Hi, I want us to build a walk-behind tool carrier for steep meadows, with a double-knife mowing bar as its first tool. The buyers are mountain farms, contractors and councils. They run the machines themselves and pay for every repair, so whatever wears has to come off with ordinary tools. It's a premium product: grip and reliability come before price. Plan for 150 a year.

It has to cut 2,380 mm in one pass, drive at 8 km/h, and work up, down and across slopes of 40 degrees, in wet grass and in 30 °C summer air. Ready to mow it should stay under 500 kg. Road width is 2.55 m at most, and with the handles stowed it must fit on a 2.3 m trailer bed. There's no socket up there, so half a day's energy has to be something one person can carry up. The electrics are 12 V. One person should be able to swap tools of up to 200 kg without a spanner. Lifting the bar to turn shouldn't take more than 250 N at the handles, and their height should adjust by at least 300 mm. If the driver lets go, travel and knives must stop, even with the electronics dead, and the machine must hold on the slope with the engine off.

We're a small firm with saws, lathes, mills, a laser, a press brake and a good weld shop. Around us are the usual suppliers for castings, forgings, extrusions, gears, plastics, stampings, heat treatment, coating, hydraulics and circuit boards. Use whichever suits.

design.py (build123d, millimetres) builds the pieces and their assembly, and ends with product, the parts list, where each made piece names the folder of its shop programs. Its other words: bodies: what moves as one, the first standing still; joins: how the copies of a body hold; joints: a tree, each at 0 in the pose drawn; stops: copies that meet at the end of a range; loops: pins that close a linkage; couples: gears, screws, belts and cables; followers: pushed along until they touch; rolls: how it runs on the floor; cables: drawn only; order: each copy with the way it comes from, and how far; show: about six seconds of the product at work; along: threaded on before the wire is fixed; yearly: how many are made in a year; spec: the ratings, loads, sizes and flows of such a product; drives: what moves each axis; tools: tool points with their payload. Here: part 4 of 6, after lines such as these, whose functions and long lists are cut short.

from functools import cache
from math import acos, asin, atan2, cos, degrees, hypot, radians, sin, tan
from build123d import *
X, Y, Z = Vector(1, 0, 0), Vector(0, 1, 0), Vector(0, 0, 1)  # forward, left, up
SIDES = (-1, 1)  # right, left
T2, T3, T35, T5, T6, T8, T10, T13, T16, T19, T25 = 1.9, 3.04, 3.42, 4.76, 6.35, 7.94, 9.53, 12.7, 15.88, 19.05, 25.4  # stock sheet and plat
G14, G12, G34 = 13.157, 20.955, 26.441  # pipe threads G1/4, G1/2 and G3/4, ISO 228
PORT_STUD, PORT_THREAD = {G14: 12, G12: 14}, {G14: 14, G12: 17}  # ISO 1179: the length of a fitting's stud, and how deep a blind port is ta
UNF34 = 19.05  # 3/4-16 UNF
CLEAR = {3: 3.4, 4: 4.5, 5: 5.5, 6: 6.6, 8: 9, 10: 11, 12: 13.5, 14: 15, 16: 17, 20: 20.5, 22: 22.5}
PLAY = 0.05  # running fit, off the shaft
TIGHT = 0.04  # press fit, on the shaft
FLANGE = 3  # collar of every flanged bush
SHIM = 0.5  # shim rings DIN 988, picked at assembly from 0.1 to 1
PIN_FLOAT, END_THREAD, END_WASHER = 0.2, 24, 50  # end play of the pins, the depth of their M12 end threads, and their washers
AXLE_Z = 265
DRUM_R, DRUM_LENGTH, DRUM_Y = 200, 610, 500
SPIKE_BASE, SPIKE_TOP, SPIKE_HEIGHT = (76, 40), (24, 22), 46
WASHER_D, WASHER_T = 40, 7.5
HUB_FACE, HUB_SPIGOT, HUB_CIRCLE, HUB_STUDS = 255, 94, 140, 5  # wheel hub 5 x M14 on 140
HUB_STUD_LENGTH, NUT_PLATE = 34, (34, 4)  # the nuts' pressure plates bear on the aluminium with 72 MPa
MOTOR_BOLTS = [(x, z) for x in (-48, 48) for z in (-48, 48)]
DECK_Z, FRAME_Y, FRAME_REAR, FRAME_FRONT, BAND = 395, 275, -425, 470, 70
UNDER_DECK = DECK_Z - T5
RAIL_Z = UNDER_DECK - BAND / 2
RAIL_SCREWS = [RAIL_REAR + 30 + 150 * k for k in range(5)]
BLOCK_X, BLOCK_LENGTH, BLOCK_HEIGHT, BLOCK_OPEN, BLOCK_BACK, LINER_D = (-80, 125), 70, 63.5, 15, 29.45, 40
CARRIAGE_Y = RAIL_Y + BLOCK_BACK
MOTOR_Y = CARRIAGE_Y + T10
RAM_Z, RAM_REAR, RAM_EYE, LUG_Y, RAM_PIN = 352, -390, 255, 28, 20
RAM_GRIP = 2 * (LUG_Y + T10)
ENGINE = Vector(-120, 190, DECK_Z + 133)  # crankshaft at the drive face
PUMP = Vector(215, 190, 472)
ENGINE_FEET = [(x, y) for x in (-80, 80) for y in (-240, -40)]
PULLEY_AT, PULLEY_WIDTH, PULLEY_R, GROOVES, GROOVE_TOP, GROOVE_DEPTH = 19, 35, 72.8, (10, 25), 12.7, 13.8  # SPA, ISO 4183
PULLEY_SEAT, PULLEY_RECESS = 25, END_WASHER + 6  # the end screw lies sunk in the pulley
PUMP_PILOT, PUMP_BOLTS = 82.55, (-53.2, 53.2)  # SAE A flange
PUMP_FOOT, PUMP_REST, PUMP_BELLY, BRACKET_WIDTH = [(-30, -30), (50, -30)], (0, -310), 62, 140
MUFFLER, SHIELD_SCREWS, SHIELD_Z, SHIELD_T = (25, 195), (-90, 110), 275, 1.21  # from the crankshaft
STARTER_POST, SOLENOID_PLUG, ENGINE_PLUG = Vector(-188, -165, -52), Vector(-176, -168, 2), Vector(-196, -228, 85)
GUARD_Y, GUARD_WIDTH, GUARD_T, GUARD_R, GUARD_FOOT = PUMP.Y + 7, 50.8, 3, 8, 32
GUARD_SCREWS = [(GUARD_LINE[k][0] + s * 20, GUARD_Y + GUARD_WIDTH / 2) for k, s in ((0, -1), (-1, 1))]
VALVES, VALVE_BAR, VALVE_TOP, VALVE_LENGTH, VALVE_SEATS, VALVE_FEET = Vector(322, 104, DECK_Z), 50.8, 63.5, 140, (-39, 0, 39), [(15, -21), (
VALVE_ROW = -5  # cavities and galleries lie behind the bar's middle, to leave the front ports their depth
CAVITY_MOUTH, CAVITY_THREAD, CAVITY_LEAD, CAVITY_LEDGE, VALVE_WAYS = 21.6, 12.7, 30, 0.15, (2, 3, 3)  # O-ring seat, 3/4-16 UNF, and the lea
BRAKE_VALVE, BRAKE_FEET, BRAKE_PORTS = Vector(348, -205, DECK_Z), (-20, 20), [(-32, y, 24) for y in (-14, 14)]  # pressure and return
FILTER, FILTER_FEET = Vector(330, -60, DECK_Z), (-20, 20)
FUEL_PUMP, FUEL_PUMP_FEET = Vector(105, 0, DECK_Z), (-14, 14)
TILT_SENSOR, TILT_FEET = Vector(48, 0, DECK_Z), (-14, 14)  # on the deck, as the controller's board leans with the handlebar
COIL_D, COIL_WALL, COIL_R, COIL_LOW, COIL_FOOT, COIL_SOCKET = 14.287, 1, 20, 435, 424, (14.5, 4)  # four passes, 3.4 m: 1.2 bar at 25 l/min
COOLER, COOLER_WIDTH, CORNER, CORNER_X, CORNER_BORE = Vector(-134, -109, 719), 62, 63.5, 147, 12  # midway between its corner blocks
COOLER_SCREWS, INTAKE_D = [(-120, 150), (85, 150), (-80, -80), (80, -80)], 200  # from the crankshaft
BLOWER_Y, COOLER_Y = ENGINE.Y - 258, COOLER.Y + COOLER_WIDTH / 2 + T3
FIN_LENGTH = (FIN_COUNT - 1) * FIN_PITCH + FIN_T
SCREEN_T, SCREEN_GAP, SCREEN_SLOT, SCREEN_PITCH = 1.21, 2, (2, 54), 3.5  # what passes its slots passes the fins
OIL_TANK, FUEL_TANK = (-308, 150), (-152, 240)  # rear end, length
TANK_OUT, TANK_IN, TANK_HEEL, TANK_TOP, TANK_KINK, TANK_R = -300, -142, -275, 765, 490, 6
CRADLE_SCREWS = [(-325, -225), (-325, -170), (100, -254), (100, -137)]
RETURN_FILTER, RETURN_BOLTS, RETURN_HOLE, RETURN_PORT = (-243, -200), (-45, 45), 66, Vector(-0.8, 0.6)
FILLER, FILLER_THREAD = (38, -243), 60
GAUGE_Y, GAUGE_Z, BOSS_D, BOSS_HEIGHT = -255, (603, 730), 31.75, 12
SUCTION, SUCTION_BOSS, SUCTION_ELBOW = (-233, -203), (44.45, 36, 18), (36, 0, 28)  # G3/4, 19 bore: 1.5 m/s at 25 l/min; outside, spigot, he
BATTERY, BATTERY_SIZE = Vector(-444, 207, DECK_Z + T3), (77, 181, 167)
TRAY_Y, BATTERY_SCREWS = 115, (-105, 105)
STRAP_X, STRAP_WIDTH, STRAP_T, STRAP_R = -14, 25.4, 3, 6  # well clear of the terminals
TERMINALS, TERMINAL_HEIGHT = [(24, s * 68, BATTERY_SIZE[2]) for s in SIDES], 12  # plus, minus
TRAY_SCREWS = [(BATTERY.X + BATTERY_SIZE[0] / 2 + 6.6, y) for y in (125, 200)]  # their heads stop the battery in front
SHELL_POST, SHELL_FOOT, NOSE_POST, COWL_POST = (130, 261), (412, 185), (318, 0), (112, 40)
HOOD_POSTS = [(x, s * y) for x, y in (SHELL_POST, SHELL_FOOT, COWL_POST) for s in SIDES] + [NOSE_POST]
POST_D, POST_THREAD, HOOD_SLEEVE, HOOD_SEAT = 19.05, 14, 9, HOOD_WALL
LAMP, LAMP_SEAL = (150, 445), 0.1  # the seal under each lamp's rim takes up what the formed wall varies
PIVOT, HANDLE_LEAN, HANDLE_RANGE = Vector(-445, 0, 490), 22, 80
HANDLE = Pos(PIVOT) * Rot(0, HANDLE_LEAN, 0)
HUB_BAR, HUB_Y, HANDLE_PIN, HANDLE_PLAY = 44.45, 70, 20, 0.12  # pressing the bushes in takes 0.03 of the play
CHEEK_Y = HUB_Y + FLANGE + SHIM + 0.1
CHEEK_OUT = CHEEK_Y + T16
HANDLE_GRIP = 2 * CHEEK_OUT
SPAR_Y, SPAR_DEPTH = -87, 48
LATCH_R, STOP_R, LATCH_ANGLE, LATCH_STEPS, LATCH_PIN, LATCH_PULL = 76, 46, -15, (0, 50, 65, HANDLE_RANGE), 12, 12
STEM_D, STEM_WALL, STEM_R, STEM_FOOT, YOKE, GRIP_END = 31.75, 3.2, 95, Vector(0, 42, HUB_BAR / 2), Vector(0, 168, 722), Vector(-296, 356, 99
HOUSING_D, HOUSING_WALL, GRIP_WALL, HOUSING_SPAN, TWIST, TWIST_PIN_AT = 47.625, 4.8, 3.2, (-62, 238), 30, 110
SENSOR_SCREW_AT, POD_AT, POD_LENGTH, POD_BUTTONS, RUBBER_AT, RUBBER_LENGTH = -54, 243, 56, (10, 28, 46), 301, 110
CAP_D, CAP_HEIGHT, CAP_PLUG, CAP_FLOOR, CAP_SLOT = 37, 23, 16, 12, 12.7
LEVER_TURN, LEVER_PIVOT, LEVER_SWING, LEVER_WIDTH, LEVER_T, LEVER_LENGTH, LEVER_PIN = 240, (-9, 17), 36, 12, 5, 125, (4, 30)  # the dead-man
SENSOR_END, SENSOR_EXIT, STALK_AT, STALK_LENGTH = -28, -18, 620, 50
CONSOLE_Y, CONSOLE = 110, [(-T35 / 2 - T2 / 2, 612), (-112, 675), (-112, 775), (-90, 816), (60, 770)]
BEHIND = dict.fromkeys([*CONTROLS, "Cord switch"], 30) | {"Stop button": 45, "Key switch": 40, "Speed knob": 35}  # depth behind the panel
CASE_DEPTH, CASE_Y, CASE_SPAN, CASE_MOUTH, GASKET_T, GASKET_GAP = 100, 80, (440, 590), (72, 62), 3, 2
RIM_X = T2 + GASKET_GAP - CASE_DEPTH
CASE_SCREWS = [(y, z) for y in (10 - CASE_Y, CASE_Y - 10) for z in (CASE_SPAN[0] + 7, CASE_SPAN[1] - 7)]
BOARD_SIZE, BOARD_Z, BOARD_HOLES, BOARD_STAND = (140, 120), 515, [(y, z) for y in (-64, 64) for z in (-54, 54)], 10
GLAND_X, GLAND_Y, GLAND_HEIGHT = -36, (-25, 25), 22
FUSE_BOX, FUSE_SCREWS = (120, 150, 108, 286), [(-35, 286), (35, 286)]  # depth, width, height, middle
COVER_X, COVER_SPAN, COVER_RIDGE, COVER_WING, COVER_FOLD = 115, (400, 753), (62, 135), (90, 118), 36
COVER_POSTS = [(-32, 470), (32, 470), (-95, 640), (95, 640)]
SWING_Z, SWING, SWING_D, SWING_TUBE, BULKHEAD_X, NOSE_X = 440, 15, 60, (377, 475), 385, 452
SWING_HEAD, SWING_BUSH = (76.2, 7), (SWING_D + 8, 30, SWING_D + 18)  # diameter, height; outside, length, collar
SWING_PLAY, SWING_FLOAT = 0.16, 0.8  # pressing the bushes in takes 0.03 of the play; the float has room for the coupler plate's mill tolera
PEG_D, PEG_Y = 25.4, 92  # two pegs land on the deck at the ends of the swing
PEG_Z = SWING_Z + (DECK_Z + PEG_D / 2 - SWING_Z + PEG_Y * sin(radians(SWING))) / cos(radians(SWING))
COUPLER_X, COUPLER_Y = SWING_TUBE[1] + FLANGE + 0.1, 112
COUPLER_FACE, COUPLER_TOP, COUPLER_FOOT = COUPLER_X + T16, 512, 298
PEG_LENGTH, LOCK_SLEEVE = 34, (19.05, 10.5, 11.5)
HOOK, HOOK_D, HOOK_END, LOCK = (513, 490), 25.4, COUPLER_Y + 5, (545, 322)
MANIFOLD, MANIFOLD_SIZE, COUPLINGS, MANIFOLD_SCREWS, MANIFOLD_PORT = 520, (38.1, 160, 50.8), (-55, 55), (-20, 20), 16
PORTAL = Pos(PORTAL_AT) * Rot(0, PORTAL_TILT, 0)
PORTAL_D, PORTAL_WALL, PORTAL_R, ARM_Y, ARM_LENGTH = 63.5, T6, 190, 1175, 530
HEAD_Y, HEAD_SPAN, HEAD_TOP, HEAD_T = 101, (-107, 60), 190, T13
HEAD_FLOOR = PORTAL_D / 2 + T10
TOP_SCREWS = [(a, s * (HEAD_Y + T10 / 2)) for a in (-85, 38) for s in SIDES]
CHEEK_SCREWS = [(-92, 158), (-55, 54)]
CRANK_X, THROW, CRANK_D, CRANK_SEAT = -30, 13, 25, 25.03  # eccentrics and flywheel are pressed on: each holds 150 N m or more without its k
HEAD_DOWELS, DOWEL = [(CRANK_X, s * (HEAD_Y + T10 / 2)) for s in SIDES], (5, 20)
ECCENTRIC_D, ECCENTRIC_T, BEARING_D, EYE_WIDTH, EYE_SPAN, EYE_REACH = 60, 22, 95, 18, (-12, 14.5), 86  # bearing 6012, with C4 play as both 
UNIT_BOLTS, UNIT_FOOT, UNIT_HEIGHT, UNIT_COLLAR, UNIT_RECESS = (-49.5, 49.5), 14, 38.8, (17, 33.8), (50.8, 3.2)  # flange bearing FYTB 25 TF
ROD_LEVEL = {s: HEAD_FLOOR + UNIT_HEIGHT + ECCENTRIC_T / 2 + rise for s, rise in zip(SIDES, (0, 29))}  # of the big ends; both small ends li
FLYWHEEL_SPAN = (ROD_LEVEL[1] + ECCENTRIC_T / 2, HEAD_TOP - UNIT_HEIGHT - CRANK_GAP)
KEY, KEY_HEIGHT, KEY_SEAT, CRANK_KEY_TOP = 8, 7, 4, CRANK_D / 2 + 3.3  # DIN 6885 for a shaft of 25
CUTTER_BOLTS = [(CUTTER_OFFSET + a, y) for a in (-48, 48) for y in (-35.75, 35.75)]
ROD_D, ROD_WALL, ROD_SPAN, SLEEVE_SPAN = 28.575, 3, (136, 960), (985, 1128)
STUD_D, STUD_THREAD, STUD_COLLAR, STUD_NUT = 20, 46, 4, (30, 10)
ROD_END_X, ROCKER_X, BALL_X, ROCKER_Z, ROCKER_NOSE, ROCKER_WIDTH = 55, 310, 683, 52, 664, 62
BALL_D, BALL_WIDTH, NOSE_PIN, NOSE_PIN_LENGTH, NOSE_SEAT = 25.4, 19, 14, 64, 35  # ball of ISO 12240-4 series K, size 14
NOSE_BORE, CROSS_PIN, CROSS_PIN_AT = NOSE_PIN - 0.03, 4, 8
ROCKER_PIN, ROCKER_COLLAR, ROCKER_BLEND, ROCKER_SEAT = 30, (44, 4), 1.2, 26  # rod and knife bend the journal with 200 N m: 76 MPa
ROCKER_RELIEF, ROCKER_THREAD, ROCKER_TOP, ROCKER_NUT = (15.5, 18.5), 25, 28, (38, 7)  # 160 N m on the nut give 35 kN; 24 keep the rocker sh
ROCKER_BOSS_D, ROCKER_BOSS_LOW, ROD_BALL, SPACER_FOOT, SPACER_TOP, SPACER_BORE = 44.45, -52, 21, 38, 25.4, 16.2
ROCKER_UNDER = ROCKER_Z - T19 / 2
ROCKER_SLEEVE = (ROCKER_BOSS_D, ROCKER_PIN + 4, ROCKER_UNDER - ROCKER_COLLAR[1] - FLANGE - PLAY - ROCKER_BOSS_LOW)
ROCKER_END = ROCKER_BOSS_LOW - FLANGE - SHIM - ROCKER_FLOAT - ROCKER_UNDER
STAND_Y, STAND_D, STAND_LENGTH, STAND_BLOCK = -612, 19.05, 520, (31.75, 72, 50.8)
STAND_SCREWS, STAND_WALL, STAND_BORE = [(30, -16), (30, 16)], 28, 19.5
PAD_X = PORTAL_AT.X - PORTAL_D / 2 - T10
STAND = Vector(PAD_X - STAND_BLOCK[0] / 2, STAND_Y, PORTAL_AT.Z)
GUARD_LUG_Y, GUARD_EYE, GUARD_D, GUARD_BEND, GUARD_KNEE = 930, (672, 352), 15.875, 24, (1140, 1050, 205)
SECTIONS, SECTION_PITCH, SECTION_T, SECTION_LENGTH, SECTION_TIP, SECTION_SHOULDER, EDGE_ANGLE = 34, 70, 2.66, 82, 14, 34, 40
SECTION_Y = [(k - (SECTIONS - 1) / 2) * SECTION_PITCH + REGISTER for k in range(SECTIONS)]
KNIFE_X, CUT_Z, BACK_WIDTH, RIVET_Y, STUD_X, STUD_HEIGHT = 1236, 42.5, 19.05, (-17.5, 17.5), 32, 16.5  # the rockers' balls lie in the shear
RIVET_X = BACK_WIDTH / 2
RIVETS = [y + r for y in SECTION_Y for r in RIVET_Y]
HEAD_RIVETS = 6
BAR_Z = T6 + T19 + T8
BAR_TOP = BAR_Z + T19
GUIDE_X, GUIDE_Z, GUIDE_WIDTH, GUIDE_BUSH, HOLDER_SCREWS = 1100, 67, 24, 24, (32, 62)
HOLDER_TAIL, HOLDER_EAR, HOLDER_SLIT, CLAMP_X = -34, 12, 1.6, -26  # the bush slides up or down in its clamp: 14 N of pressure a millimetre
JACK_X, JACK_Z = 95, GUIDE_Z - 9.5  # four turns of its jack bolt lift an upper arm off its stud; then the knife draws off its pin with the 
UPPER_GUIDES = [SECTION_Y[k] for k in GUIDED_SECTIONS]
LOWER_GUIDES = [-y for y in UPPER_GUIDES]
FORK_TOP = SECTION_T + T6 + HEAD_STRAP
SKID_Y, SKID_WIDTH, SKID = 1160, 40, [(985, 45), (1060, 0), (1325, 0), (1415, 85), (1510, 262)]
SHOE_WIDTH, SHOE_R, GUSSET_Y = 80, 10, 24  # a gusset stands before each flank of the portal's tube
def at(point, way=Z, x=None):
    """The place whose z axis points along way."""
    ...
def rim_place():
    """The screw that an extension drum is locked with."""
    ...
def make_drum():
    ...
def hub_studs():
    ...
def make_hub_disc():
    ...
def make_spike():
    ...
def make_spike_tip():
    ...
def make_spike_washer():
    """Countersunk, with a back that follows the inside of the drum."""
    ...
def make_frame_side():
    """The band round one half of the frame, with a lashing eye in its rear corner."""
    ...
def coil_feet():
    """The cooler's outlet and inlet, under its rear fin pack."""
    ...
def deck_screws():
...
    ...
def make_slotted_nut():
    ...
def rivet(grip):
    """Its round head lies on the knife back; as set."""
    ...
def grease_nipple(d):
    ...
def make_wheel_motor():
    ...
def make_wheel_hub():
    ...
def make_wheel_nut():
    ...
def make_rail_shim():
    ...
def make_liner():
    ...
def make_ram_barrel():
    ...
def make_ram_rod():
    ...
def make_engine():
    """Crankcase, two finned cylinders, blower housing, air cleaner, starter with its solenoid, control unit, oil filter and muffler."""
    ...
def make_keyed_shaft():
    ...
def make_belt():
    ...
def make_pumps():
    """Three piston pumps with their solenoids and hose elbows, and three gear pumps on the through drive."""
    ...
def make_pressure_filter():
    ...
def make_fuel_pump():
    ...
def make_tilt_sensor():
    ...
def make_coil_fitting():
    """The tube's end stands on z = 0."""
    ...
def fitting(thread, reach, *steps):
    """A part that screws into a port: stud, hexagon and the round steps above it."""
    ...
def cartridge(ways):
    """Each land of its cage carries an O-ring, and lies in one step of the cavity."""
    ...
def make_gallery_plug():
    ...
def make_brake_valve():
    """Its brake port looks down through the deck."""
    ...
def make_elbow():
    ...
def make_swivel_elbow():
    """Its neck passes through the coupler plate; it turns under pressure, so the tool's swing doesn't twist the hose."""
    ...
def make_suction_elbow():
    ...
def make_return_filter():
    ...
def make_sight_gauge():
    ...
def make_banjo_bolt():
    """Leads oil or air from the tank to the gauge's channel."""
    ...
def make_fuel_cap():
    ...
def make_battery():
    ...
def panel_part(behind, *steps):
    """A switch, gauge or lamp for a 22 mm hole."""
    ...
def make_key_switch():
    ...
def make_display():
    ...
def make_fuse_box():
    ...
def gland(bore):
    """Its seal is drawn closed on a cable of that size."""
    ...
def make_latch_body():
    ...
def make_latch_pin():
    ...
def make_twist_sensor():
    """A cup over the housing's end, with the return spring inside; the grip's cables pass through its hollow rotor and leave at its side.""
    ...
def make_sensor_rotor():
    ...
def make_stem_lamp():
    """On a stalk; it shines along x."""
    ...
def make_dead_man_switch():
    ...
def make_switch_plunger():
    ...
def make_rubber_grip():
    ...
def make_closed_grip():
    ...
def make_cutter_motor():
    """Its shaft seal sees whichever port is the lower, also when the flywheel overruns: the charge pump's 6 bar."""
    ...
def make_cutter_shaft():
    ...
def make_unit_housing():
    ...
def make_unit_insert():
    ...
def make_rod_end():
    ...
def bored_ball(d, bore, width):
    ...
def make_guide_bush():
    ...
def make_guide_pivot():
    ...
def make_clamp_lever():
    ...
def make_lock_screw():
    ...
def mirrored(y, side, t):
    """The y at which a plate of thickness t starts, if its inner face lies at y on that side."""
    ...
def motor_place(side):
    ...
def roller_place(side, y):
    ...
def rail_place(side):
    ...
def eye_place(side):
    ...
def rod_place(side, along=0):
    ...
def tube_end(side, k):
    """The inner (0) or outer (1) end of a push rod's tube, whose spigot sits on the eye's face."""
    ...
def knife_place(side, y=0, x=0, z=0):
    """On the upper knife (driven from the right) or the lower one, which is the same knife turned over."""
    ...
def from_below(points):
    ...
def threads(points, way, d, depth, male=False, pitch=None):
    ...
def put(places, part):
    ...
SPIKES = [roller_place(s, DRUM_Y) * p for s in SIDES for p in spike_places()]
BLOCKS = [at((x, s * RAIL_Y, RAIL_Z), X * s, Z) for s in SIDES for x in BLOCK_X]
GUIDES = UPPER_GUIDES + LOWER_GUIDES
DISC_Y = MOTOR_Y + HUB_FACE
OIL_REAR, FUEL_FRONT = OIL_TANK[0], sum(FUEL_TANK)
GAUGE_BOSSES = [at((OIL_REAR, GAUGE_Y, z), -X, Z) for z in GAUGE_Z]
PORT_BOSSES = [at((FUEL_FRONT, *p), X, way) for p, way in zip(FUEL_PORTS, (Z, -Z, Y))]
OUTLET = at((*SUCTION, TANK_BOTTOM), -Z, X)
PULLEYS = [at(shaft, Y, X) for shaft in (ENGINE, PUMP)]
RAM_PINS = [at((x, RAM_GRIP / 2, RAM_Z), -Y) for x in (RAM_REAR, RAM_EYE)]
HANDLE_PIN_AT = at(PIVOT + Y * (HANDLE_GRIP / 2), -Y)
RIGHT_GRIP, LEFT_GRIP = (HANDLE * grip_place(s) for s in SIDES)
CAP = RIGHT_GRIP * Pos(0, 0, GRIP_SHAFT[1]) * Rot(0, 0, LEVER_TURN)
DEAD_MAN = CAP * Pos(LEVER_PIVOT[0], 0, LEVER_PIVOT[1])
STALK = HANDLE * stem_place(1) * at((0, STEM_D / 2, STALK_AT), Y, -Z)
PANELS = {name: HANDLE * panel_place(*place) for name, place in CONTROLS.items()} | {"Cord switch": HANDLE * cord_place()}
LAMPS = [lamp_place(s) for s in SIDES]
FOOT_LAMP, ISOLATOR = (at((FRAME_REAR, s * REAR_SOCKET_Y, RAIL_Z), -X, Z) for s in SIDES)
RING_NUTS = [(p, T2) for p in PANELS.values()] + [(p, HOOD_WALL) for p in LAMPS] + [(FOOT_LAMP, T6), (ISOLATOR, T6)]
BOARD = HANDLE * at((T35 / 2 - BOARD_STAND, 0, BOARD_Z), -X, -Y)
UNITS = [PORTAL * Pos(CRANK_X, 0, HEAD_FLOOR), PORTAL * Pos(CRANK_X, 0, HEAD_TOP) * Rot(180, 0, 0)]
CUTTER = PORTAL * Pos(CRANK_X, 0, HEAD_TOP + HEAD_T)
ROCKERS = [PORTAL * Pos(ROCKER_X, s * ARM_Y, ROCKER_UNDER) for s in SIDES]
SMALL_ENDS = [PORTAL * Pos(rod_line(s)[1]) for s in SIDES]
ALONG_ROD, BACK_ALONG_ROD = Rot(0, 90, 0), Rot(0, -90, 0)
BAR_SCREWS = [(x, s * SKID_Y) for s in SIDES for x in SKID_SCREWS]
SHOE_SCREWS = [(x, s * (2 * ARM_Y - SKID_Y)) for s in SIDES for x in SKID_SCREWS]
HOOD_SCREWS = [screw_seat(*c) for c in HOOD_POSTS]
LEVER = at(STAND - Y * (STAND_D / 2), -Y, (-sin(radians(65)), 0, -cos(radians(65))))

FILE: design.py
ELBOWS = [at(VALVES + Vector(mouth), -way, points) for mouth, way, points in valve_ports()] + [p * Pos(0, 0, BOSS_HEIGHT) for p in PORT_BOSSES]
SWIVELS = [at((COUPLER_FACE, y, MANIFOLD + MANIFOLD_PORT), -X, Z) for y in COUPLINGS]
GLANDS = [HANDLE * at((GLAND_X, y, z), Z * s, Y) for z, s in zip(CASE_SPAN, SIDES) for y in GLAND_Y[::-1]]
RIM = HANDLE * at((RIM_X + T5, 0, BOARD_Z), -X, -Y)

if __name__ == "__main__":
    deck = deck_screws()
    assembly = Compound(children=[
        # Frame
        *put([Pos(0, 0, RAIL_Z) * Rot(90 + 90 * s, 0, 0) for s in SIDES], make_frame_side()),  # Frame side
        Pos(0, 0, UNDER_DECK) * make_deck(),  # Deck-1
        Pos(0, 0, UNDER_DECK) * make_belt_pan(),  # Belt pan-1
        Pos(0, 0, 0) * make_belt_shield(),  # Belt shield-1
        *put([Pos(0, mirrored(LUG_Y, s, T10), 0) for s in SIDES], make_ram_lug()),  # Ram lug
        *put([Pos(0, mirrored(CHEEK_Y, s, T16), 0) for s in SIDES], make_handle_cheek()),  # Handle cheek
        Pos(0, SPAR_Y, UNDER_DECK) * make_spar(),  # Spar-1
        at((BULKHEAD_X, 0, SWING_Z), X, Y) * make_bulkhead(),  # Bulkhead-1
        at((NOSE_X, 0, SWING_Z), X, Y) * make_nose_plate(),  # Nose plate-1
        at((SWING_TUBE[0], 0, SWING_Z), X) * make_swing_tube(),  # Swing tube-1
        *put([at((x, 0, SWING_Z), X * s) for x, s in zip(SWING_TUBE, SIDES)], bush(SWING_D, SWING_BUSH[0] + TIGHT, *SWING_BUSH[1:])),  # Swing bush
        # Axle slide
        *put([rail_place(s) for s in SIDES], make_rail_support()),  # Rail support
        *put([at((x, s * FRAME_Y, RAIL_Z), Y * s, Z) for s in SIDES for x in RAIL_SCREWS], make_rail_shim()),  # Rail shim
        *put([rail_place(s) for s in SIDES], make_rail()),  # Rail
        *put([at((x, s * (FRAME_Y - T6), RAIL_Z), Y * -s) for s in SIDES for x in RAIL_SCREWS], screw("ISO4762", 8, 45)),  # Rail screw
        *put(BLOCKS, make_slide_block()),  # Slide block
        *put([p * Pos(0, 0, -BLOCK_LENGTH / 2) for p in BLOCKS], make_liner()),  # Liner
        *put([p * at((LINER_D / 2 - 2.25 + 12, 0, 0), X) for p in BLOCKS], screw("ISO4026", 5, 12)),  # Liner screw
        *put([Pos(0, mirrored(CARRIAGE_Y, s, T10), 0) for s in SIDES], make_carriage_plate()),  # Carriage plate
        at((0, 0, AXLE_Z), Y, X) * make_axle_tube(),  # Axle tube-1
        *put([Pos(0, mirrored(LUG_Y, s, T10), 0) for s in SIDES], make_carriage_lug()),  # Carriage lug
        *put([at((x, s * MOTOR_Y, z), Y * s) for s in SIDES for x, z in block_screws()], screw("ISO4762", 8, 20)),  # Block screw
        at((RAM_REAR, 0, RAM_Z), X, -Z) * make_ram_barrel(),  # Ram barrel-1
        at((RAM_EYE, 0, RAM_Z), X, -Z) * make_ram_rod(),  # Ram rod-1
        *put(RAM_PINS, make_ram_pin()),  # Ram pin
        # Rollers
        *put([motor_place(s) for s in SIDES], make_wheel_motor()),  # Wheel motor
        *put([roller_place(s, MOTOR_Y) for s in SIDES], make_wheel_hub()),  # Wheel hub
        *put([at((x, s * CARRIAGE_Y, AXLE_Z + z), Y * -s) for s in SIDES for x, z in MOTOR_BOLTS], screw("ISO4762", 12, 25)),  # Motor screw
        *put([roller_place(s, DRUM_Y) for s in SIDES], make_drum()),  # Drum
        *put([roller_place(s, DISC_Y) for s in SIDES], make_hub_disc()),  # Hub disc
        *put([roller_place(s, DISC_Y + T13) * Pos(*c) for s in SIDES for c in hub_studs()], make_wheel_nut()),  # Wheel nut
        *put(SPIKES, make_spike()),  # Spike
        *put([p * Pos(0, 0, SPIKE_HEIGHT) for p in SPIKES], make_spike_tip()),  # Spike tip
        *put([p * Pos(0, 0, -T6 - WASHER_T) for p in SPIKES], make_spike_washer()),  # Spike washer
        *put([p * at((0, 0, -T6 - WASHER_T), -Z) for p in SPIKES], screw("ISO10642", 10, 35)),  # Spike screw
        *put([roller_place(s, DRUM_Y) * rim_place() for s in SIDES], screw("ISO7380", 10, 8)),  # Rim screw
        # Engine, belt and pumps
        Pos(ENGINE) * make_engine(),  # Engine-1
        PULLEYS[0] * make_keyed_shaft(),  # Engine shaft-1
        *put(from_below(deck["engine"]), screw("ISO4762", 10, 20)),  # Engine screw
        Pos(ENGINE + Vector(0, MUFFLER[0], SHIELD_Z)) * make_heat_shield(),  # Heat shield-1
        *put([Pos(ENGINE + Vector(x, MUFFLER[0], SHIELD_Z + SHIELD_T)) for x in SHIELD_SCREWS], screw("ISO7380", 6, 10)),  # Shield screw
        Pos(PUMP) * make_pump_bracket(),  # Pump bracket-1
        Pos(PUMP) * make_pumps(),  # Pumps-1
        PULLEYS[1] * make_keyed_shaft(),  # Pump shaft-1
        *put([at(PUMP + Vector(x, T6, 0), Y) for x in PUMP_BOLTS], screw("ISO4762", 10, 20)),  # Pump screw
        *put(slots := from_below(deck["pump"] + deck["rest"]), ring(30, 10.5, 2.5)),  # Slot washer
        *put([p * Pos(0, 0, 2.5) for p in slots[:2]], screw("ISO4017", 10, 22)),  # Bracket screw
        *put([Pos(*c, DECK_Z + T6) for c in deck["pump"]], nut(10, 17, 8)),  # Weld nut
        Pos(*deck["rest"][0], DECK_Z) * make_pump_rest(),  # Pump rest-1
        slots[2] * Pos(0, 0, 2.5) * screw("ISO4017", 10, 35),  # Rest screw-1
        *put([p * Pos(0, 0, PULLEY_AT) for p in PULLEYS], make_pulley()),  # Pulley
        at(ENGINE + Y * PULLEY_AT, Y, PUMP - ENGINE) * make_belt(),  # Belt-1
        *put(ends := [*[p * Pos(0, 0, PULLEY_AT + PULLEY_SEAT) for p in PULLEYS],
                      *[p * at((0, 0, ROCKER_END), -Z) for p in ROCKERS], *[p * Pos(0, 0, RAM_GRIP + PIN_FLOAT) for p in RAM_PINS],
                      HANDLE_PIN_AT * Pos(0, 0, HANDLE_GRIP + PIN_FLOAT)], make_end_washer()),  # End washer
        (swing_end := at((SWING_TUBE[0] - FLANGE - SWING_FLOAT, 0, SWING_Z), -X)) * make_swing_washer(),  # Swing washer-1
        *put([p * Pos(0, 0, T5) for p in [*ends, swing_end]], screw("ISO4017", 12, 25)),  # End screw
        Pos(0, 0, 0) * make_belt_guard(),  # Belt guard-1
        Pos(0, 0, 0) * make_guard_side(),  # Guard side-1
        *put(from_below(deck["guard"]), screw("ISO4762", 6, 12)),  # Guard screw
        *put([Pos(*c, DECK_Z + GUARD_T) for c in GUARD_SCREWS] + [at(BATTERY + Vector(STRAP_X, y, -T3), -Z) for y in BATTERY_SCREWS],
             clinch_nut(6)),  # Clinch nut
        # Hydraulics and fuel
        Pos(VALVES) * make_valve_block(),  # Valve block-1
        (seats := [Pos(VALVES + Vector(VALVE_ROW, y, VALVE_TOP)) for y in VALVE_SEATS])[0] * cartridge(2),  # Unloading valve-1
        *put(seats[1:], cartridge(3)),  # Valve
        *put([at(VALVES + Vector(mouth), -way) for mouth, way in VALVE_PLUGS], make_gallery_plug()),  # Gallery plug
        Pos(BRAKE_VALVE) * make_brake_valve(),  # Brake valve-1
        *put(ELBOWS, make_elbow()),  # Hose elbow
        Pos(FILTER) * make_pressure_filter(),  # Pressure filter-1
        Pos(FUEL_PUMP) * make_fuel_pump(),  # Fuel pump-1
        Pos(TILT_SENSOR) * make_tilt_sensor(),  # Tilt sensor-1
        *put([Pos(*c, COIL_FOOT) * Rot(0, 0, 135 + 45 * s) for c, s in zip(coil_feet(), SIDES)], make_coil_fitting()),  # Coil fitting
        *put([Pos(COOLER.X - CORNER_X, COOLER.Y - COIL_R, TUBE_END), *[Pos(COOLER.X + CORNER_X + s * COIL_R, COOLER.Y, TUBE_END) * Rot(0, 0, 90) for s in SIDES]],
             make_cooling_coil()),  # Cooling coil
        *put([Pos(*c, COIL_FOOT) for c in coil_feet()], make_cooler_leg()),  # Cooler leg
        *put([at(COOLER + Vector(-COOLER_TUBE / 2, y, z), X) for y, z in PASSES], make_cooler_tube()),  # Cooler tube
        *put(corners := [Pos(COOLER + X * (s * CORNER_X)) * Rot(0, 0, 90 + 90 * s) for s in SIDES], make_cooler_corner()),  # Cooler corner
        *put([*[p * Pos(0, 0, -CORNER / 2 - FIN_LENGTH) for p in corners], at(COOLER - X * (FIN_LENGTH / 2), X, Z)], make_cooler_fin()),  # Cooler fin
        Pos(0, 0, 0) * make_cooler_wall(),  # Cooler wall-1
        *put([at((ENGINE.X + x, COOLER_Y - T3, ENGINE.Z + z), -Y) for x, z in COOLER_SCREWS], screw("ISO4762", 6, 12)),  # Cooler screw
        *put([p * Pos(0, 0, CORNER / 2) for p in corners], make_chaff_screen()),  # Chaff screen
        *put([p * Pos(0, 0, CORNER / 2 + SCREEN_T) for p in corners], round_part(stepped((6, -10, 0), (24, 0, 5)))),  # Thumb screw
        *put(from_below(deck["units"]), screw("ISO4762", 8, 16)),  # Deck screw
        # Tanks and battery
        Pos(0, 0, DECK_Z) * make_tank_cradle(),  # Tank cradle-1
        Pos(0, 0, 0) * make_oil_tank_shell(),  # Oil tank shell-1
        Pos(0, 0, 0) * make_oil_tank_floor(),  # Oil tank floor-1
        Pos(0, 0, 0) * make_oil_tank_back(),  # Oil tank back-1
        Pos(OIL_REAR, 0, 0) * make_oil_tank_end(),  # Oil tank end-1
        Pos(0, 0, 0) * make_fuel_tank_shell(),  # Fuel tank shell-1
        Pos(0, 0, 0) * make_fuel_tank_floor(),  # Fuel tank floor-1
        Pos(0, 0, 0) * make_fuel_tank_back(),  # Fuel tank back-1
        Pos(FUEL_FRONT - T3, 0, 0) * make_fuel_tank_end(),  # Fuel tank end-1
        *put([Pos(sum(OIL_TANK) - T3, 0, 0), Pos(FUEL_TANK[0], 0, 0)], make_tank_wall()),  # Tank wall
        *put(GAUGE_BOSSES, make_gauge_boss()),  # Gauge boss
        *put(PORT_BOSSES, make_port_boss()),  # Port boss
        Pos(0, 0, 0) * make_pick_up(),  # Pick-up-1
        OUTLET * make_suction_boss(),  # Suction boss-1
        OUTLET * Pos(0, 0, SUCTION_BOSS[2]) * make_suction_elbow(),  # Suction elbow-1
        Pos(*RETURN_FILTER, TANK_TOP) * make_filter_ring(),  # Filter ring-1
        Pos(*FILLER, TANK_TOP) * make_filler_neck(),  # Filler neck-1
        Pos(*FILLER, TANK_TOP + 28) * make_fuel_cap(),  # Fuel cap-1
        Pos(*RETURN_FILTER, TANK_TOP + T10) * make_return_filter(),  # Return filter-1
        *put([Pos(RETURN_FILTER[0] + x, RETURN_FILTER[1], TANK_TOP + T10 + 8) for x in RETURN_BOLTS], screw("ISO4762", 8, 16)),  # Filter screw
        GAUGE_BOSSES[0] * Pos(0, 0, BOSS_HEIGHT) * make_sight_gauge(),  # Sight gauge-1
        *put([p * Pos(0, 0, BOSS_HEIGHT + 16) for p in GAUGE_BOSSES], make_banjo_bolt()),  # Gauge screw
        *put([Pos(*c, DECK_Z + T6) for c in CRADLE_SCREWS], screw("ISO4762", 8, 25)),  # Cradle screw
        *put(from_below(CRADLE_SCREWS + TRAY_SCREWS), nylon_nut()),  # Deck nut
        Pos(BATTERY) * make_battery_tray(),  # Battery tray-1
        *put([Pos(*c, BATTERY.Z) for c in TRAY_SCREWS], screw("ISO4762", 8, 20)),  # Tray screw
        Pos(BATTERY) * make_battery(),  # Battery-1
        (poles := [Pos(BATTERY + Vector(t) + Z * TERMINAL_HEIGHT) for t in TERMINALS])[0] * round_part(stepped((6, -8, 0), (26, 0, 24))),  # Battery fuse-1
        poles[1] * screw("ISO4762", 6, 8),  # Terminal screw-1
        at(ENGINE + STARTER_POST, -X) * round_part(stepped((6, -8, 0), (22, 0, 20))),  # Loom fuse-1
        Pos(BATTERY + X * STRAP_X) * make_battery_strap(),  # Battery strap-1
        *put([Pos(BATTERY + Vector(STRAP_X, y, STRAP_T)) for y in BATTERY_SCREWS], screw("ISO4762", 6, 12)),  # Battery screw
        ISOLATOR * panel_part(45, (34, 0, 8), (14, 8, 18), (36, 18, 30)),  # Isolator-1
        # Hood and lamps
        *put([post_place(*c) for c in HOOD_POSTS[:2]], make_short_post()),  # Short post
        *put([post_place(*c) for c in HOOD_POSTS[2:4]], make_front_post()),  # Front post
        *put([post_place(*c) for c in HOOD_POSTS[4:6]], make_long_post()),  # Long post
        post_place(*NOSE_POST) * make_nose_post(),  # Nose post-1
        Pos(0, 0, 0) * make_right_shell(),  # Right shell-1
        Pos(0, 0, 0) * make_left_shell(),  # Left shell-1
        Pos(0, 0, 0) * make_cowl(),  # Cowl-1
        *put([hood_seat(*c) for c in HOOD_POSTS], ring(HOOD_SLEEVE, CLEAR[6], HOOD_SEAT)),  # Hood sleeve
        *put(HOOD_SCREWS, screw("ISO7380", 6, 12)),  # Hood screw
        *put([*(p * Pos(0, 0, LAMP_SEAL) for p in LAMPS), FOOT_LAMP], panel_part(24, (40, 0, 8), (32, 8, 11))),  # Lamp
        *put([p * at((0, 0, -t), -Z) for p, t in RING_NUTS], nut(22, 27, 5)),  # Ring nut
        # Handlebar
        HANDLE * make_handle_hub(),  # Handle hub-1
        *put([HANDLE * at((0, s * HUB_Y, 0), Y * s) for s in SIDES], bush(HANDLE_PIN, HANDLE_PIN + 4 + TIGHT, 25, 32)),  # Handle bush
        *put([at(PIVOT + Y * (s * CHEEK_Y), Y * -s) for s in SIDES], ring(28, HANDLE_PIN, SHIM)),  # Handle shim
        HANDLE_PIN_AT * make_handle_pin(),  # Handle pin-1
        HANDLE * Pos(0, -HUB_Y, 0) * make_quadrant(),  # Quadrant-1
        (latch := at(on_quadrant(LATCH_R, -CHEEK_OUT), -Y)) * make_latch_body(),  # Latch body-1
        latch * make_latch_pin(),  # Latch pin-1
        at(on_quadrant(STOP_R, -CHEEK_OUT), -Y) * screw("ISO4762", 16, 30),  # Handle stop-1
        HANDLE * stem_place(-1) * make_right_stem(),  # Right stem-1
        HANDLE * make_left_stem(),  # Left stem-1
        HANDLE * stem_place(1) * make_stem_socket(),  # Stem socket-1
        STALK * make_stem_lamp(),  # Stem lamp-1
        HANDLE * make_web(),  # Web-1
        RIGHT_GRIP * make_grip_housing(),  # Grip housing-1
        *put([RIGHT_GRIP * at((0, 0, z), Z * s) for z, s in zip(HOUSING_SPAN, SIDES)], make_grip_bush()),  # Grip bush
        RIGHT_GRIP * make_grip_shaft(),  # Grip shaft-1
        RIGHT_GRIP * at((-22, 0, TWIST_PIN_AT), X) * round_part(stepped((6, 0, 36))),  # Twist pin-1
        RIGHT_GRIP * Pos(0, 0, HOUSING_SPAN[0]) * make_twist_sensor(),  # Twist sensor-1
        RIGHT_GRIP * Pos(0, 0, HOUSING_SPAN[0]) * make_sensor_rotor(),  # Sensor rotor-1
        RIGHT_GRIP * at((-28, 0, SENSOR_SCREW_AT), -X) * screw("ISO7380", 4, 8),  # Sensor screw-1
        RIGHT_GRIP * at((0, 0, HOUSING_SPAN[0] + SENSOR_END), -Z) * round_part(stepped((22, -6, 0), (50, 0, 8), (42, 8, 10))),  # Grip lamp-1
        *put(pods := [g * Pos(0, 0, POD_AT) for g in (RIGHT_GRIP, LEFT_GRIP)], make_switch_pod()),  # Switch pod
        *put([p * at((-POD_SEAT, 0, POD_LENGTH / 2), -X) for p in pods], screw("ISO4762", 3, 8)),  # Pod screw
        RIGHT_GRIP * at((STEM_D / 2 - GRIP_WALL - 1, 0, POD_MIDDLE), X) * ring(8.2, 4.5, GRIP_WALL + 0.4),  # Wire bush-1
        (thumb := [p * at((POD_FACE, 0, z), X) for p in pods for z in POD_BUTTONS])[0] * round_part(stepped((12, -12, 0), (17, 0, 3), (6, 3, 8), (22, 8, 18))),  # Thumbwheel-1
        *put(thumb[1:], round_part(stepped((12, -12, 0), (17, 0, 3), (11, 3, 7)))),  # Grip button
        RIGHT_GRIP * Pos(0, 0, RUBBER_AT) * make_rubber_grip(),  # Right grip-1
        CAP * make_grip_cap(),  # Grip cap-1
        DEAD_MAN * make_dead_man_lever(),  # Dead-man lever-1
        DEAD_MAN * at((0, -LEVER_PIN[1] / 2, 0), Y) * dowel(*LEVER_PIN),  # Lever pin-1
        CAP * at((0, 0, -CAP_PLUG), -Z) * make_dead_man_switch(),  # Dead-man switch-1
        CAP * make_switch_plunger(),  # Switch plunger-1
        LEFT_GRIP * Pos(0, 0, RUBBER_AT) * make_closed_grip(),  # Left grip-1
        HANDLE * make_console(),  # Console-1
        *put([HANDLE * Pos(0, mirrored(CONSOLE_Y, s, T2), 0) for s in SIDES], make_console_side()),  # Console side
        PANELS["Stop button"] * panel_part(BEHIND["Stop button"], (29, 0, 10), (18, 10, 18), (40, 18, 30)),  # Stop button-1
        PANELS["Key switch"] * make_key_switch(),  # Key switch-1
        PANELS["Speed knob"] * panel_part(BEHIND["Speed knob"], (29, 0, 6), (22, 6, 22)),  # Speed knob-1
        PANELS["Display"] * make_display(),  # Display-1
        *put([PANELS["Mode switch"], PANELS["Light switch"]], panel_part(BEHIND["Mode switch"], (29, 0, 7), (7, 7, 26))),  # Selector
        PANELS["Cord switch"] * panel_part(BEHIND["Cord switch"], (28, 0, 5), (20, 5, 22)),  # Cord switch-1
        *put([BOARD * Pos(*c, -BOARD_STAND) for c in BOARD_HOLES], ring(4.2, 3, BOARD_STAND)),  # Standoff
        BOARD * make_board(),  # Controller board-1
        *put([BOARD * Pos(*c, 1.6) for c in BOARD_HOLES], screw("ISO4762", 3, 8)),  # Board screw

        *put([HANDLE * Pos(0, 0, BOARD_Z) * Rot(90 + 90 * s, 0, 0) for s in SIDES], make_controller_case()),  # Controller case
        RIM * make_case_rim(),  # Case rim-1
        RIM * Pos(0, 0, T5 + (GASKET_GAP - GASKET_T) / 2) * make_case_gasket(),  # Case gasket-1
        RIM * Pos(0, 0, T5 + GASKET_GAP) * make_case_lid(),  # Case lid-1
        *put([HANDLE * at((-CASE_DEPTH, y, z), -X) for y, z in CASE_SCREWS], screw("ISO7380", 4, 10)),  # Case screw
        *put(GLANDS[:3], gland(12)),  # Gland
        GLANDS[3] * gland(6),  # Reducing gland-1
        *put([p * at((0, 0, -T2), -Z, X) for p in GLANDS], nut(20, 24, 5)),  # Gland nut
        HANDLE * at((-T35 / 2, 0, FUSE_BOX[3]), -X, Z) * make_fuse_box(),  # Fuse box-1
        *put([HANDLE * at((T35 / 2, y, z), X) for y, z in FUSE_SCREWS], screw("ISO7380", 6, 12)),  # Fuse box screw
        *put([HANDLE * at((T35 / 2, y, z), X) for y, z in COVER_POSTS], make_cover_post()),  # Cover post
        HANDLE * make_cover(),  # Cover-1
        *put([HANDLE * at((COVER_X + T2, y, z), X) for y, z in COVER_POSTS], screw("ISO7380", 6, 12)),  # Cover screw
        # Coupler
        at((COUPLER_X, 0, SWING_Z), X) * make_swing_shaft(),  # Swing shaft-1
        Pos(COUPLER_X, 0, 0) * make_coupler_plate(),  # Coupler plate-1
        *put([Pos(0, mirrored(COUPLER_Y, s, T10), 0) for s in SIDES], make_coupler_cheek()),  # Coupler cheek
        *put([Pos(0, s * COUPLER_Y, COUPLER_TOP + T10 / 2) * Rot(90 - 90 * s, 0, 0) * Pos(0, 0, -T10 / 2) for s in SIDES], make_guide_horn()),  # Guide horn
        at((HOOK[0], 0, HOOK[1]), Y) * make_hook_bar(),  # Hook bar-1
        *put([at((NOSE_X + 1, s * PEG_Y, PEG_Z), X) for s in SIDES], make_stop_peg()),  # Stop peg
        (manifold := Pos(COUPLER_FACE, 0, MANIFOLD)) * make_coupling_block(),  # Coupling block-1
        *put([manifold * at((MANIFOLD_SIZE[0], y, MANIFOLD_SIZE[2] / 2), X) for y in MANIFOLD_SCREWS], screw("ISO4762", 8, 50)),  # Coupling block screw
        *put(SWIVELS, make_swivel_elbow()),  # Block nipple
        *put([manifold * Pos(MANIFOLD_SIZE[0] / 2, y, MANIFOLD_SIZE[2]) for y in COUPLINGS],
             fitting(G12, PORT_STUD[G12], (24, 0, 22), (30, 22, 62), (37, 62, 100), (33, 100, 140), (22, 140, 165), (25, 165, 210))),  # Quick coupling
        *put(locks := [at((LOCK[0], s * (HEAD_Y + T10), LOCK[1]), Y * s, Z) for s in SIDES], make_lock_sleeve()),  # Lock sleeve
        *put([p * Pos(0, 0, LOCK_SLEEVE[2]) for p in locks], make_lock_screw()),  # Lock screw
        # Portal
        PORTAL * make_portal(),  # Portal-1
        *put([Pos(0, mirrored(HEAD_Y, s, T10), 0) for s in SIDES], make_head_cheek()),  # Head cheek
        PORTAL * Pos(0, 0, HEAD_FLOOR - T10) * make_head_floor(),  # Head floor-1
        *put([PORTAL * Pos(a, 0, 0) for a in (HEAD_SPAN[0], HEAD_SPAN[1] - T35)], make_head_wall()),  # Head wall
        *put([PORTAL * at((a, s * (HEAD_Y + T10), n), Y * s) for s in SIDES for a, n in CHEEK_SCREWS], screw("ISO7380", 8, 8)),  # Cheek screw
        *put([PORTAL * Pos(ROCKER_X, s * ARM_Y, ROCKER_BOSS_LOW) for s in SIDES], make_rocker_boss()),  # Rocker boss
        *put([Pos(0, s * ARM_Y, 0) for s in SIDES], make_end_shoe()),  # End shoe
        *put([Pos(0, s * ARM_Y + mirrored(GUSSET_Y, k, T8), 0) for s in SIDES for k in SIDES], make_shoe_gusset()),  # Shoe gusset
        *put([Pos(0, mirrored(GUARD_LUG_Y, s, T6), 0) for s in SIDES], make_guard_lug()),  # Guard lug
        Pos(PAD_X, STAND.Y, STAND.Z) * make_stand_pad(),  # Stand pad-1
        # Knife drive
        *put(UNITS, make_unit_housing()),  # Bearing housing
        *put(UNITS, make_centring_ring()),  # Centring ring
        *put(UNITS, make_unit_insert()),  # Bearing insert
        *put([p * at((crank_profile()[2][0] + 6, 0, UNIT_COLLAR[1]), X) for p in UNITS], screw("ISO4026", 6, 6)),  # Collar screw
        *put([p * Pos(0, y, UNIT_FOOT) for p in UNITS for y in UNIT_BOLTS], screw("ISO4762", 10, 25)),  # Bearing screw
        PORTAL * Pos(CRANK_X, 0, 0) * make_crankshaft(),  # Crankshaft-1
        (keys := [PORTAL * at((CRANK_X, CRANK_D / 2 - KEY_SEAT, z), Y, Z) for z, _ in CRANK_KEYS])[0] * make_key(CRANK_KEYS[0][1]),  # Key-1
        keys[1] * make_key(CRANK_KEYS[1][1]),  # Long key-1
        *put([PORTAL * Pos(CRANK_X, 0, ROD_LEVEL[s]) * Rot(0, 90 + 90 * s, 90) for s in SIDES], make_eccentric()),  # Eccentric
        PORTAL * at((CRANK_X, 0, FLYWHEEL_SPAN[0]), Z, Y) * make_flywheel(),  # Flywheel-1
        *put([eye_place(s) * Pos(0, 0, -EYE_WIDTH / 2) for s in SIDES], ring(74, ECCENTRIC_D, EYE_WIDTH)),  # Inner ring
        *put([eye_place(s) * Pos(0, 0, -EYE_WIDTH / 2) for s in SIDES], ring(BEARING_D, 74.04, EYE_WIDTH)),  # Outer ring
        eye_place(-1) * make_rod_eye(),  # Rod eye-1
        eye_place(1) * make_canted_eye(),  # Canted eye-1
        *put([eye_place(s) * Pos(0, 0, EYE_WIDTH / 2) for s in SIDES], make_circlip()),  # Circlip
        PORTAL * Pos(0, 0, HEAD_TOP) * make_head_plate(),  # Head plate-1
        *put([PORTAL * Pos(a, y, HEAD_TOP - DOWEL[1] / 2) for a, y in HEAD_DOWELS], dowel(*DOWEL)),  # Head dowel
        *put([PORTAL * Pos(a, y, HEAD_TOP + HEAD_T) for a, y in TOP_SCREWS], screw("ISO4762", 6, 25)),  # Head screw
        CUTTER * make_cutter_motor(),  # Cutter motor-1
        CUTTER * make_cutter_shaft(),  # Cutter shaft-1
        *put([CUTTER * Pos(a, y, 14) for a, y in CUTTER_BOLTS], screw("ISO4762", 8, 25)),  # Cutter screw
        *put([tube_end(s, 0) * ALONG_ROD for s in SIDES], make_push_rod()),  # Push rod
        *put([tube_end(s, 0) * BACK_ALONG_ROD for s in SIDES], make_rod_spigot()),  # Rod spigot
        *put([tube_end(s, 1) * ALONG_ROD for s in SIDES], make_rod_stud()),  # Rod stud
        *put([rod_place(s, SLEEVE_SPAN[0] - STUD_NUT[1]) * ALONG_ROD for s in SIDES], nut(STUD_D, *STUD_NUT)),  # Stud nut
        *put([rod_place(s, SLEEVE_SPAN[1]) * ALONG_ROD for s in SIDES], nut(16, 24, 8)),  # Lock nut
        *put([rod_place(s, SLEEVE_SPAN[0]) * ALONG_ROD for s in SIDES], make_rod_sleeve()),  # Rod sleeve
        *put([rod_place(s, ROD_LENGTH[s]) for s in SIDES], make_rod_end()),  # Rod end
        *put(SMALL_ENDS, bored_ball(28.52, 16, ROD_BALL)),  # Rod ball
        *put([p * Pos(ROD_END_X - ROCKER_X, 0, T19) for p in ROCKERS], make_low_spacer()),  # Low spacer
        *put([p * Pos(0, 0, ROD_BALL / 2) for p in SMALL_ENDS], screw("ISO4017", 16, 70)),  # Rod bolt
        *put([p * at((ROD_END_X - ROCKER_X, 0, 0), -Z) for p in ROCKERS], nut(16, 24, 8)),  # Rod bolt nut
        *put([p * at((0, 0, z), Z * s) for p in ROCKERS for z, s in ((ROCKER_BOSS_LOW - ROCKER_UNDER, -1), (-ROCKER_COLLAR[1] - FLANGE - PLAY, 1))],
             bush(ROCKER_PIN, ROCKER_SLEEVE[1] + TIGHT, 26, 42, (2.5, 2.5))),  # Rocker bush
        *put([p * Pos(0, 0, ROCKER_END) for p in ROCKERS], ring(42, ROCKER_PIN, SHIM)),  # Rocker shim
        *put([p * Pos(0, 0, T19) for p in ROCKERS], make_slotted_nut()),  # Rocker nut
        *put(ROCKERS, make_rocker()),  # Rocker
        *put(ROCKERS, make_rocker_pin()),  # Rocker pin
        *put([p * Pos(0, 0, ROCKER_TOP) for p in ROCKERS], grease_nipple(8)),  # Rocker nipple
        *put([p * at((ROCKER_NOSE - ROCKER_X - NOSE_SEAT, 0, T19 / 2), X, Z) for p in ROCKERS], make_nose_pin()),  # Nose pin
        *put([p * Pos(ROCKER_NOSE - ROCKER_X - NOSE_SEAT + CROSS_PIN_AT, 0, (T19 - 18) / 2) for p in ROCKERS], ring(CROSS_PIN, 2.4, 18)),  # Cross pin
        *put([p * at((BALL_X - ROCKER_X, 0, T19 / 2), X, Z) for p in ROCKERS], bored_ball(BALL_D, NOSE_PIN, BALL_WIDTH)),  # Knife ball
        # Cutter bar
        Pos(0, 0, BAR_Z) * make_bar_back(),  # Bar back-1
        *put([at((*c, BAR_TOP), Z, Y) for c in BAR_SCREWS], screw("ISO4017", 10, 45)),  # Skid screw
        *put([at((*c, BAR_TOP), Z, Y) for c in SHOE_SCREWS], screw("ISO4017", 10, 40)),  # Shoe screw
        *put([at((*c, BAR_Z - T8), -Z, Y) for c in SHOE_SCREWS], nut(10, 16, 8.4)),  # Shoe nut
        *put([Pos(GUIDE_X, y, BAR_Z - T16) for y in GUIDES], make_guide_holder()),  # Guide holder
        *put([Pos(GUIDE_X + x, y, BAR_TOP) for y in GUIDES for x in HOLDER_SCREWS], screw("ISO4762", 8, 30)),  # Holder screw
        *put([Pos(GUIDE_X + JACK_X, y, JACK_Z) for y in UPPER_GUIDES], screw("ISO4017", 8, 40)),  # Jack bolt
        *put([Pos(GUIDE_X + JACK_X, y, BAR_Z) for y in UPPER_GUIDES], nut(8, 13, 4)),  # Jack nut
        *put([Pos(GUIDE_X, y, 0) for y in GUIDES], make_guide_bush()),  # Guide bush
        *put([at((GUIDE_X + CLAMP_X, y + HOLDER_EAR, BAR_Z - T16 / 2), Y) for y in GUIDES], screw("ISO4762", 6, 25)),  # Clamp screw
        *put([Pos(GUIDE_X, y, 0) for y in GUIDES], make_guide_pivot()),  # Guide pivot
        *put([Pos(GUIDE_X, y, 0) for y in UPPER_GUIDES], make_upper_arm()),  # Upper arm
        *put([Pos(GUIDE_X, y, 0) for y in LOWER_GUIDES], make_lower_arm()),  # Lower arm
        *put([Pos(GUIDE_X, y, GUIDE_Z + T5) for y in GUIDES], screw("ISO7380", 10, 16)),  # Arm screw
        *put([knife_place(s, z=SECTION_T) for s in SIDES], make_knife_back()),  # Knife back
        *put([knife_place(s, y) for s in SIDES for y in SECTION_Y], make_knife_section()),  # Knife section
        *put([knife_place(s, y, RIVET_X) for s in SIDES for y in RIVETS[HEAD_RIVETS:]], rivet(SECTION_T + T6)),  # Knife rivet
        *put([knife_place(s, y, RIVET_X) for s in SIDES for y in RIVETS[:HEAD_RIVETS]], rivet(FORK_TOP)),  # Head rivet
        *put([knife_place(s, y, STUD_X) for s in SIDES for y in UPPER_GUIDES], make_carrier_stud()),  # Carrier stud
        *put([knife_place(s) for s in SIDES], make_knife_head()),  # Knife head
        *put([knife_place(s) * at(FORK_NIPPLE, Y) for s in SIDES], grease_nipple(6)),  # Grease nipple
        Pos(0, -SKID_Y, 0) * make_right_skid(),  # Right skid-1
        Pos(0, SKID_Y, 0) * make_left_skid(),  # Left skid-1
        *put([Pos(0, s * SKID_Y, T6) for s in SIDES], make_skid_block()),  # Skid block
        Pos(0, 0, 0) * make_right_guard(),  # Right guard-1
        Pos(0, 0, 0) * make_left_guard(),  # Left guard-1
        *put([at((GUARD_EYE[0], s * GUARD_LUG_Y, GUARD_EYE[1]), Y * -s) for s in SIDES], screw("ISO4762", 8, 20)),  # Guard rod screw
        # Parking stand
        Pos(STAND) * make_stand_clamp(),  # Stand clamp-1
        *put([at(STAND + Vector(-STAND_BLOCK[0] / 2, y, z), -X) for y, z in STAND_SCREWS], screw("ISO4762", 8, 40)),  # Stand screw
        (stand := Pos(STAND - Z * (STAND_BLOCK[2] / 2))) * make_stand_rod(),  # Stand rod-1
        stand * make_stand_foot(),  # Stand foot-1
        stand * Pos(0, 0, STAND_LENGTH) * ring(24, 8.4, 2),  # Stand washer-1
        stand * Pos(0, 0, STAND_LENGTH + 2) * screw("ISO7380", 8, 12),  # Stand cap screw-1
        LEVER * make_clamp_lever(),  # Clamp lever-1
    ])

# Product

BLACK, ORANGE, BRIGHT, ZINC = "black paint", "#e8500f paint", "aluminium", "zinc steel"
S235, S355, AL_SHEET, AL_BAR = "mild steel S235", "structural steel S355", "aluminium 5052-H32", "aluminium 6061-T6"
MADE = {
    (S235, BLACK): ["Frame side", "Deck", "Axle tube", "Pump bracket", "Belt guard", "Guard side", "Belt shield", "Belt pan", "Battery tray", "Battery strap", "Handle hub", "Web",
                    "Grip housing", "Console", "Console side", "Controller case", "Case rim", "Case lid", "Cover post", "Head wall", "End shoe", "Shoe gusset", "Guard lug",
                    "Push rod"],
    (S355, BLACK): ["Ram lug", "Handle cheek", "Spar", "Bulkhead", "Nose plate", "Swing tube", "Carriage lug", "Quadrant", "Right stem", "Left stem", "Stem socket", "Portal",
                    "Head cheek", "Head floor", "Rocker boss", "Stand pad", "Bar back", "Guide holder", "Carriage plate", "Rod stud", "Rod spigot"],
    (S355, ZINC): ["End washer", "Swing washer", "Swing shaft", "Coupler plate", "Coupler cheek", "Guide horn", "Stop peg", "Hook bar", "Lock sleeve", "Rocker", "Stand rod", "Stand foot"],
    (S355, ORANGE): ["Right skid", "Left skid", "Skid block", "Right guard", "Left guard"],
    (S355, "blackened steel"): ["Rod eye", "Canted eye"],
    ("steel C45", ZINC): ["Ram pin", "Handle pin"],
    ("steel C45", "steel"): ["Rocker pin"],
    ("steel C45", "blackened steel"): ["Pulley", "Crankshaft", "Eccentric", "Flywheel", "Knife head", "Knife section"],
    ("alloy steel 42CrMo4", ZINC): ["Low spacer"],
    ("alloy steel 42CrMo4", "dark grey paint"): ["Knife back"],
    ("free-cutting steel 11SMnPb30", ZINC): ["Rod sleeve"],
    ("free-cutting steel 11SMnPb30", "blackened steel"): ["Centring ring"],
    ("case-hardening steel 16MnCr5", "steel"): ["Nose pin"],
    ("hardened shaft steel", "chrome"): ["Rail"],
    ("wear steel 450 HB", "dark grey paint"): ["Upper arm", "Lower arm"],
    ("case-hardening steel 16MnCr5", "blackened steel"): ["Carrier stud"],
    ("bolt steel 23MnB4", ZINC): ["Spike tip"],
    ("sintered steel", ZINC): ["Spike washer"],
    ("stainless steel 304", "stainless steel"): ["Heat shield"],
    (AL_SHEET, BRIGHT): ["Drum", "Hub disc", "Tank cradle", "Oil tank shell", "Oil tank back", "Oil tank end", "Fuel tank shell", "Fuel tank back", "Fuel tank end",
                         "Oil tank floor", "Fuel tank floor", "Tank wall", "Filter ring"],
    (AL_SHEET, ORANGE): ["Cover"],
    (AL_BAR, BRIGHT): ["Spike", "Slide block", "Pump rest", "Valve block", "Gauge boss", "Port boss", "Suction boss", "Filler neck", "Grip shaft", "Grip cap",
                       "Coupling block", "Cooler corner", "Head plate", "Stand clamp"],
    ("aluminium 3003-O, annealed", BRIGHT): ["Cooling coil", "Pick-up"],
    ("aluminium 3003-H14", BRIGHT): ["Cooler tube", "Cooler leg"],
    (AL_BAR, BLACK): ["Short post", "Front post", "Long post", "Nose post"],
    ("aluminium 3003 brazing sheet", BRIGHT): ["Cooler fin", "Cooler wall"],
    (AL_SHEET, BLACK): ["Chaff screen"],
    ("aluminium 6063-T6", BRIGHT): ["Rail support"],
    ("acetal (POM)", "black plastic"): ["Grip bush"],
    ("ASA", "#e8500f plastic"): ["Right shell", "Left shell"],
    ("ASA", "#2a2c2f plastic"): ["Cowl"],
    ("PA12", BLACK): ["Switch pod"],
    ("PA12", "red paint"): ["Dead-man lever"],
    ("foam", "black rubber"): ["Case gasket"],
    ("FR4", "green plastic"): ["Controller board"],
}
STANDARD = {  # steel screws are 8.8, and are fitted with thread locker unless they have a nylon-insert or lock nut
    "ISO4762 M3x8": ["Board screw", "Pod screw"], "ISO4762 M6x8": ["Terminal screw"], "ISO4762 M6x12": ["Guard screw", "Battery screw", "Cooler screw"],
    "ISO4762 M8x16": ["Deck screw", "Filter screw"], "ISO4762 M8x20": ["Block screw", "Tray screw", "Guard rod screw"],
    "ISO4762 M8x25": ["Cutter screw", "Cradle screw"], "ISO4762 M8x30": ["Holder screw"], "ISO4762 M8x40": ["Stand screw"], "ISO4762 M8x45": ["Rail screw"],
    "ISO4762 M8x50": ["Coupling block screw"], "ISO4762 M10x20": ["Engine screw", "Pump screw"], "ISO4017 M10x45": ["Skid screw"], "ISO4017 M10x40": ["Shoe screw"],
    "ISO4762 M10x25": ["Bearing screw"], "ISO4762 M12x25": ["Motor screw"], "ISO4762 M16x30": ["Handle stop"], "ISO10642 M10x35": ["Spike screw"],
    "ISO4026 M5x12": ["Liner screw"], "ISO4026 M6x6": ["Collar screw"], "ISO7380 M4x8": ["Sensor screw"], "ISO7380 M4x10": ["Case screw"], "ISO7380 M6x10": ["Shield screw"],
    "ISO7380 M6x12": ["Fuse box screw", "Cover screw", "Hood screw"], "ISO7380 M8x12": ["Stand cap screw"], "ISO7380 M10x8": ["Rim screw"],
    "ISO7380 M10x16": ["Arm screw"], "ISO4017 M10x22": ["Bracket screw"], "ISO4017 M10x35": ["Rest screw"], "ISO4017 M12x25": ["End screw"],
    "ISO4017 M8x40": ["Jack bolt"], "ISO4017 M16x70": ["Rod bolt"], "ISO4762 M6x25": ["Head screw", "Clamp screw"], "ISO7380 M8x8": ["Cheek screw"],
    "ISO4032 M10": ["Shoe nut"], "ISO4035 M8": ["Jack nut"], "ISO4035 M16": ["Lock nut", "Rod bolt nut"], "ISO4035 M20x1.5": ["Stud nut"], "ISO7040 M8": ["Deck nut"],
    "ISO2338 5x20": ["Head dowel"], "ISO2338 4x30": ["Lever pin"], "CLINCH M6": ["Clinch nut"], "ISO2338 6x36": ["Twist pin"], "STANDOFF M3x10": ["Standoff"],
}


def bought(name, grams, finish=ZINC, material="steel", *tapped_holes, **more):
    return {"bought": name, "grams": grams, "finish": finish, "material": material, **({"threads": sum(tapped_holes, [])} if tapped_holes else {}), **more}


def stud(d, length, **more):
    return threads([(0, 0, 0)], -Z, d, length, male=True, **more)


def control(name, grams, finish="black plastic"):
    return bought(name, grams, finish, "PA6", stud(22, 16))


WHEEL_MOTOR = "radial piston wheel motor 320 cm3, 250 bar, with tapered roller bearings and spring-applied brake"
RAM, MOTOR = "hydraulic cylinder 40/25 x 350, 160 bar, with pilot-operated check valves", "hydraulic gear motor group 2, 22 cm3, 200 bar, reversible, with 30 bar shaft seal, drained to the low side through two check valves"
V_TWIN = "V-twin petrol motor 627 cm3, 17 kW at 3600 rpm, injection, electronic governor with a 0 to 5 V set point, 12 V starter and generator, with muffler"
PUMPS = "triple variable axial piston pump 3 x 9 cm3, spring centred, 12 V solenoids, with 6 bar charge pump, two gear pumps and relief valves"
PLUNGER, SENSOR = "indexing plunger M20x1.5, hardened pin 12, stroke 12, spring loaded", "hollow-shaft Hall angle sensor 5 V with centring spring and ribbed drive plug"
HOLD_TO_RUN = "sealed plunger switch M12, two closing contacts 12 V 2 A, stroke 6, spring return"
UNIT, BEARING, ROD_END, PIVOT_BUSH = "oval flange bearing FYTB 25 TF", "ball bearing 6012-2RS C4", "rod end M16 male, ISO 12240-4", "rubber-metal torsion bush 24 x 41, M10, 14 N m a degree in tilt"
SHAFT_END = threads([(0, 0, PULLEY_AT + PULLEY_SEAT - 1)], -Z, 12, END_THREAD)
UNITS_BOUGHT = {
    "Wheel motor": bought(WHEEL_MOTOR, 18000, BLACK, "cast iron", threads([(x, y, 0) for x, y in MOTOR_BOLTS], Z, 12, 18)),
    "Wheel hub": bought(WHEEL_MOTOR, 5000, "steel", "steel", threads([(x, y, HUB_FACE) for x, y in hub_studs()], Z, 14, HUB_STUD_LENGTH, male=True)),
    "Wheel nut": bought("wheel nut M14 with captive pressure plate 34, class 10", 55, ZINC, "steel", threads([(0, 0, 0)], Z, 14, NUT_PLATE[1] + 13)),
    "Rail shim": bought("slotted laminated shim 50 x 50 x 1.5, peelable in layers of 0.05", 26, "stainless steel", "stainless steel"),
    "Ram barrel": bought(RAM, 3000, BLACK), "Ram rod": bought(RAM, 2100, "chrome"),
    "Engine": bought(V_TWIN, 41000, "#1c1c1e paint", "aluminium", threads([(x, y, DECK_Z - ENGINE.Z) for x, y in ENGINE_FEET], Z, 10, 18),
                     threads([(x, MUFFLER[0], SHIELD_Z) for x in SHIELD_SCREWS], -Z, 6, 12), threads([STARTER_POST], X, 6, 10),
                     threads([(x, COOLER_Y - ENGINE.Y, z) for x, z in COOLER_SCREWS], Y, 6, 12)),
    "Engine shaft": bought(V_TWIN, 430, "steel", "steel", SHAFT_END),
    "Pumps": bought(PUMPS, 29000, "grey paint", "aluminium", threads([(x, 0, 0) for x in PUMP_BOLTS], -Y, 10, 16), threads([(*PUMP_REST, -PUMP_BELLY)], Z, 10, 16)),
    "Pump shaft": bought(PUMPS, 430, "steel", "steel", SHAFT_END),
    "Belt": bought("banded V-belt 2 x XPA 1120", 260, "black rubber", "rubber"),
    "Cutter motor": bought(MOTOR, 3800, BRIGHT, "aluminium"), "Cutter shaft": bought(MOTOR, 150, "steel"),
    "Valve": bought("3/2 solenoid cartridge valve 12 V 1.5 A, cavity C08-3, with seals; work port vented at rest", 330, "black plastic", "steel", stud(UNF34, CAVITY_THREAD - 2)),
    "Unloading valve": bought("2/2 solenoid cartridge valve 12 V 1.5 A, cavity C08-2, with seals; open at rest", 330, "black plastic", "steel", stud(UNF34, CAVITY_THREAD - 2)),
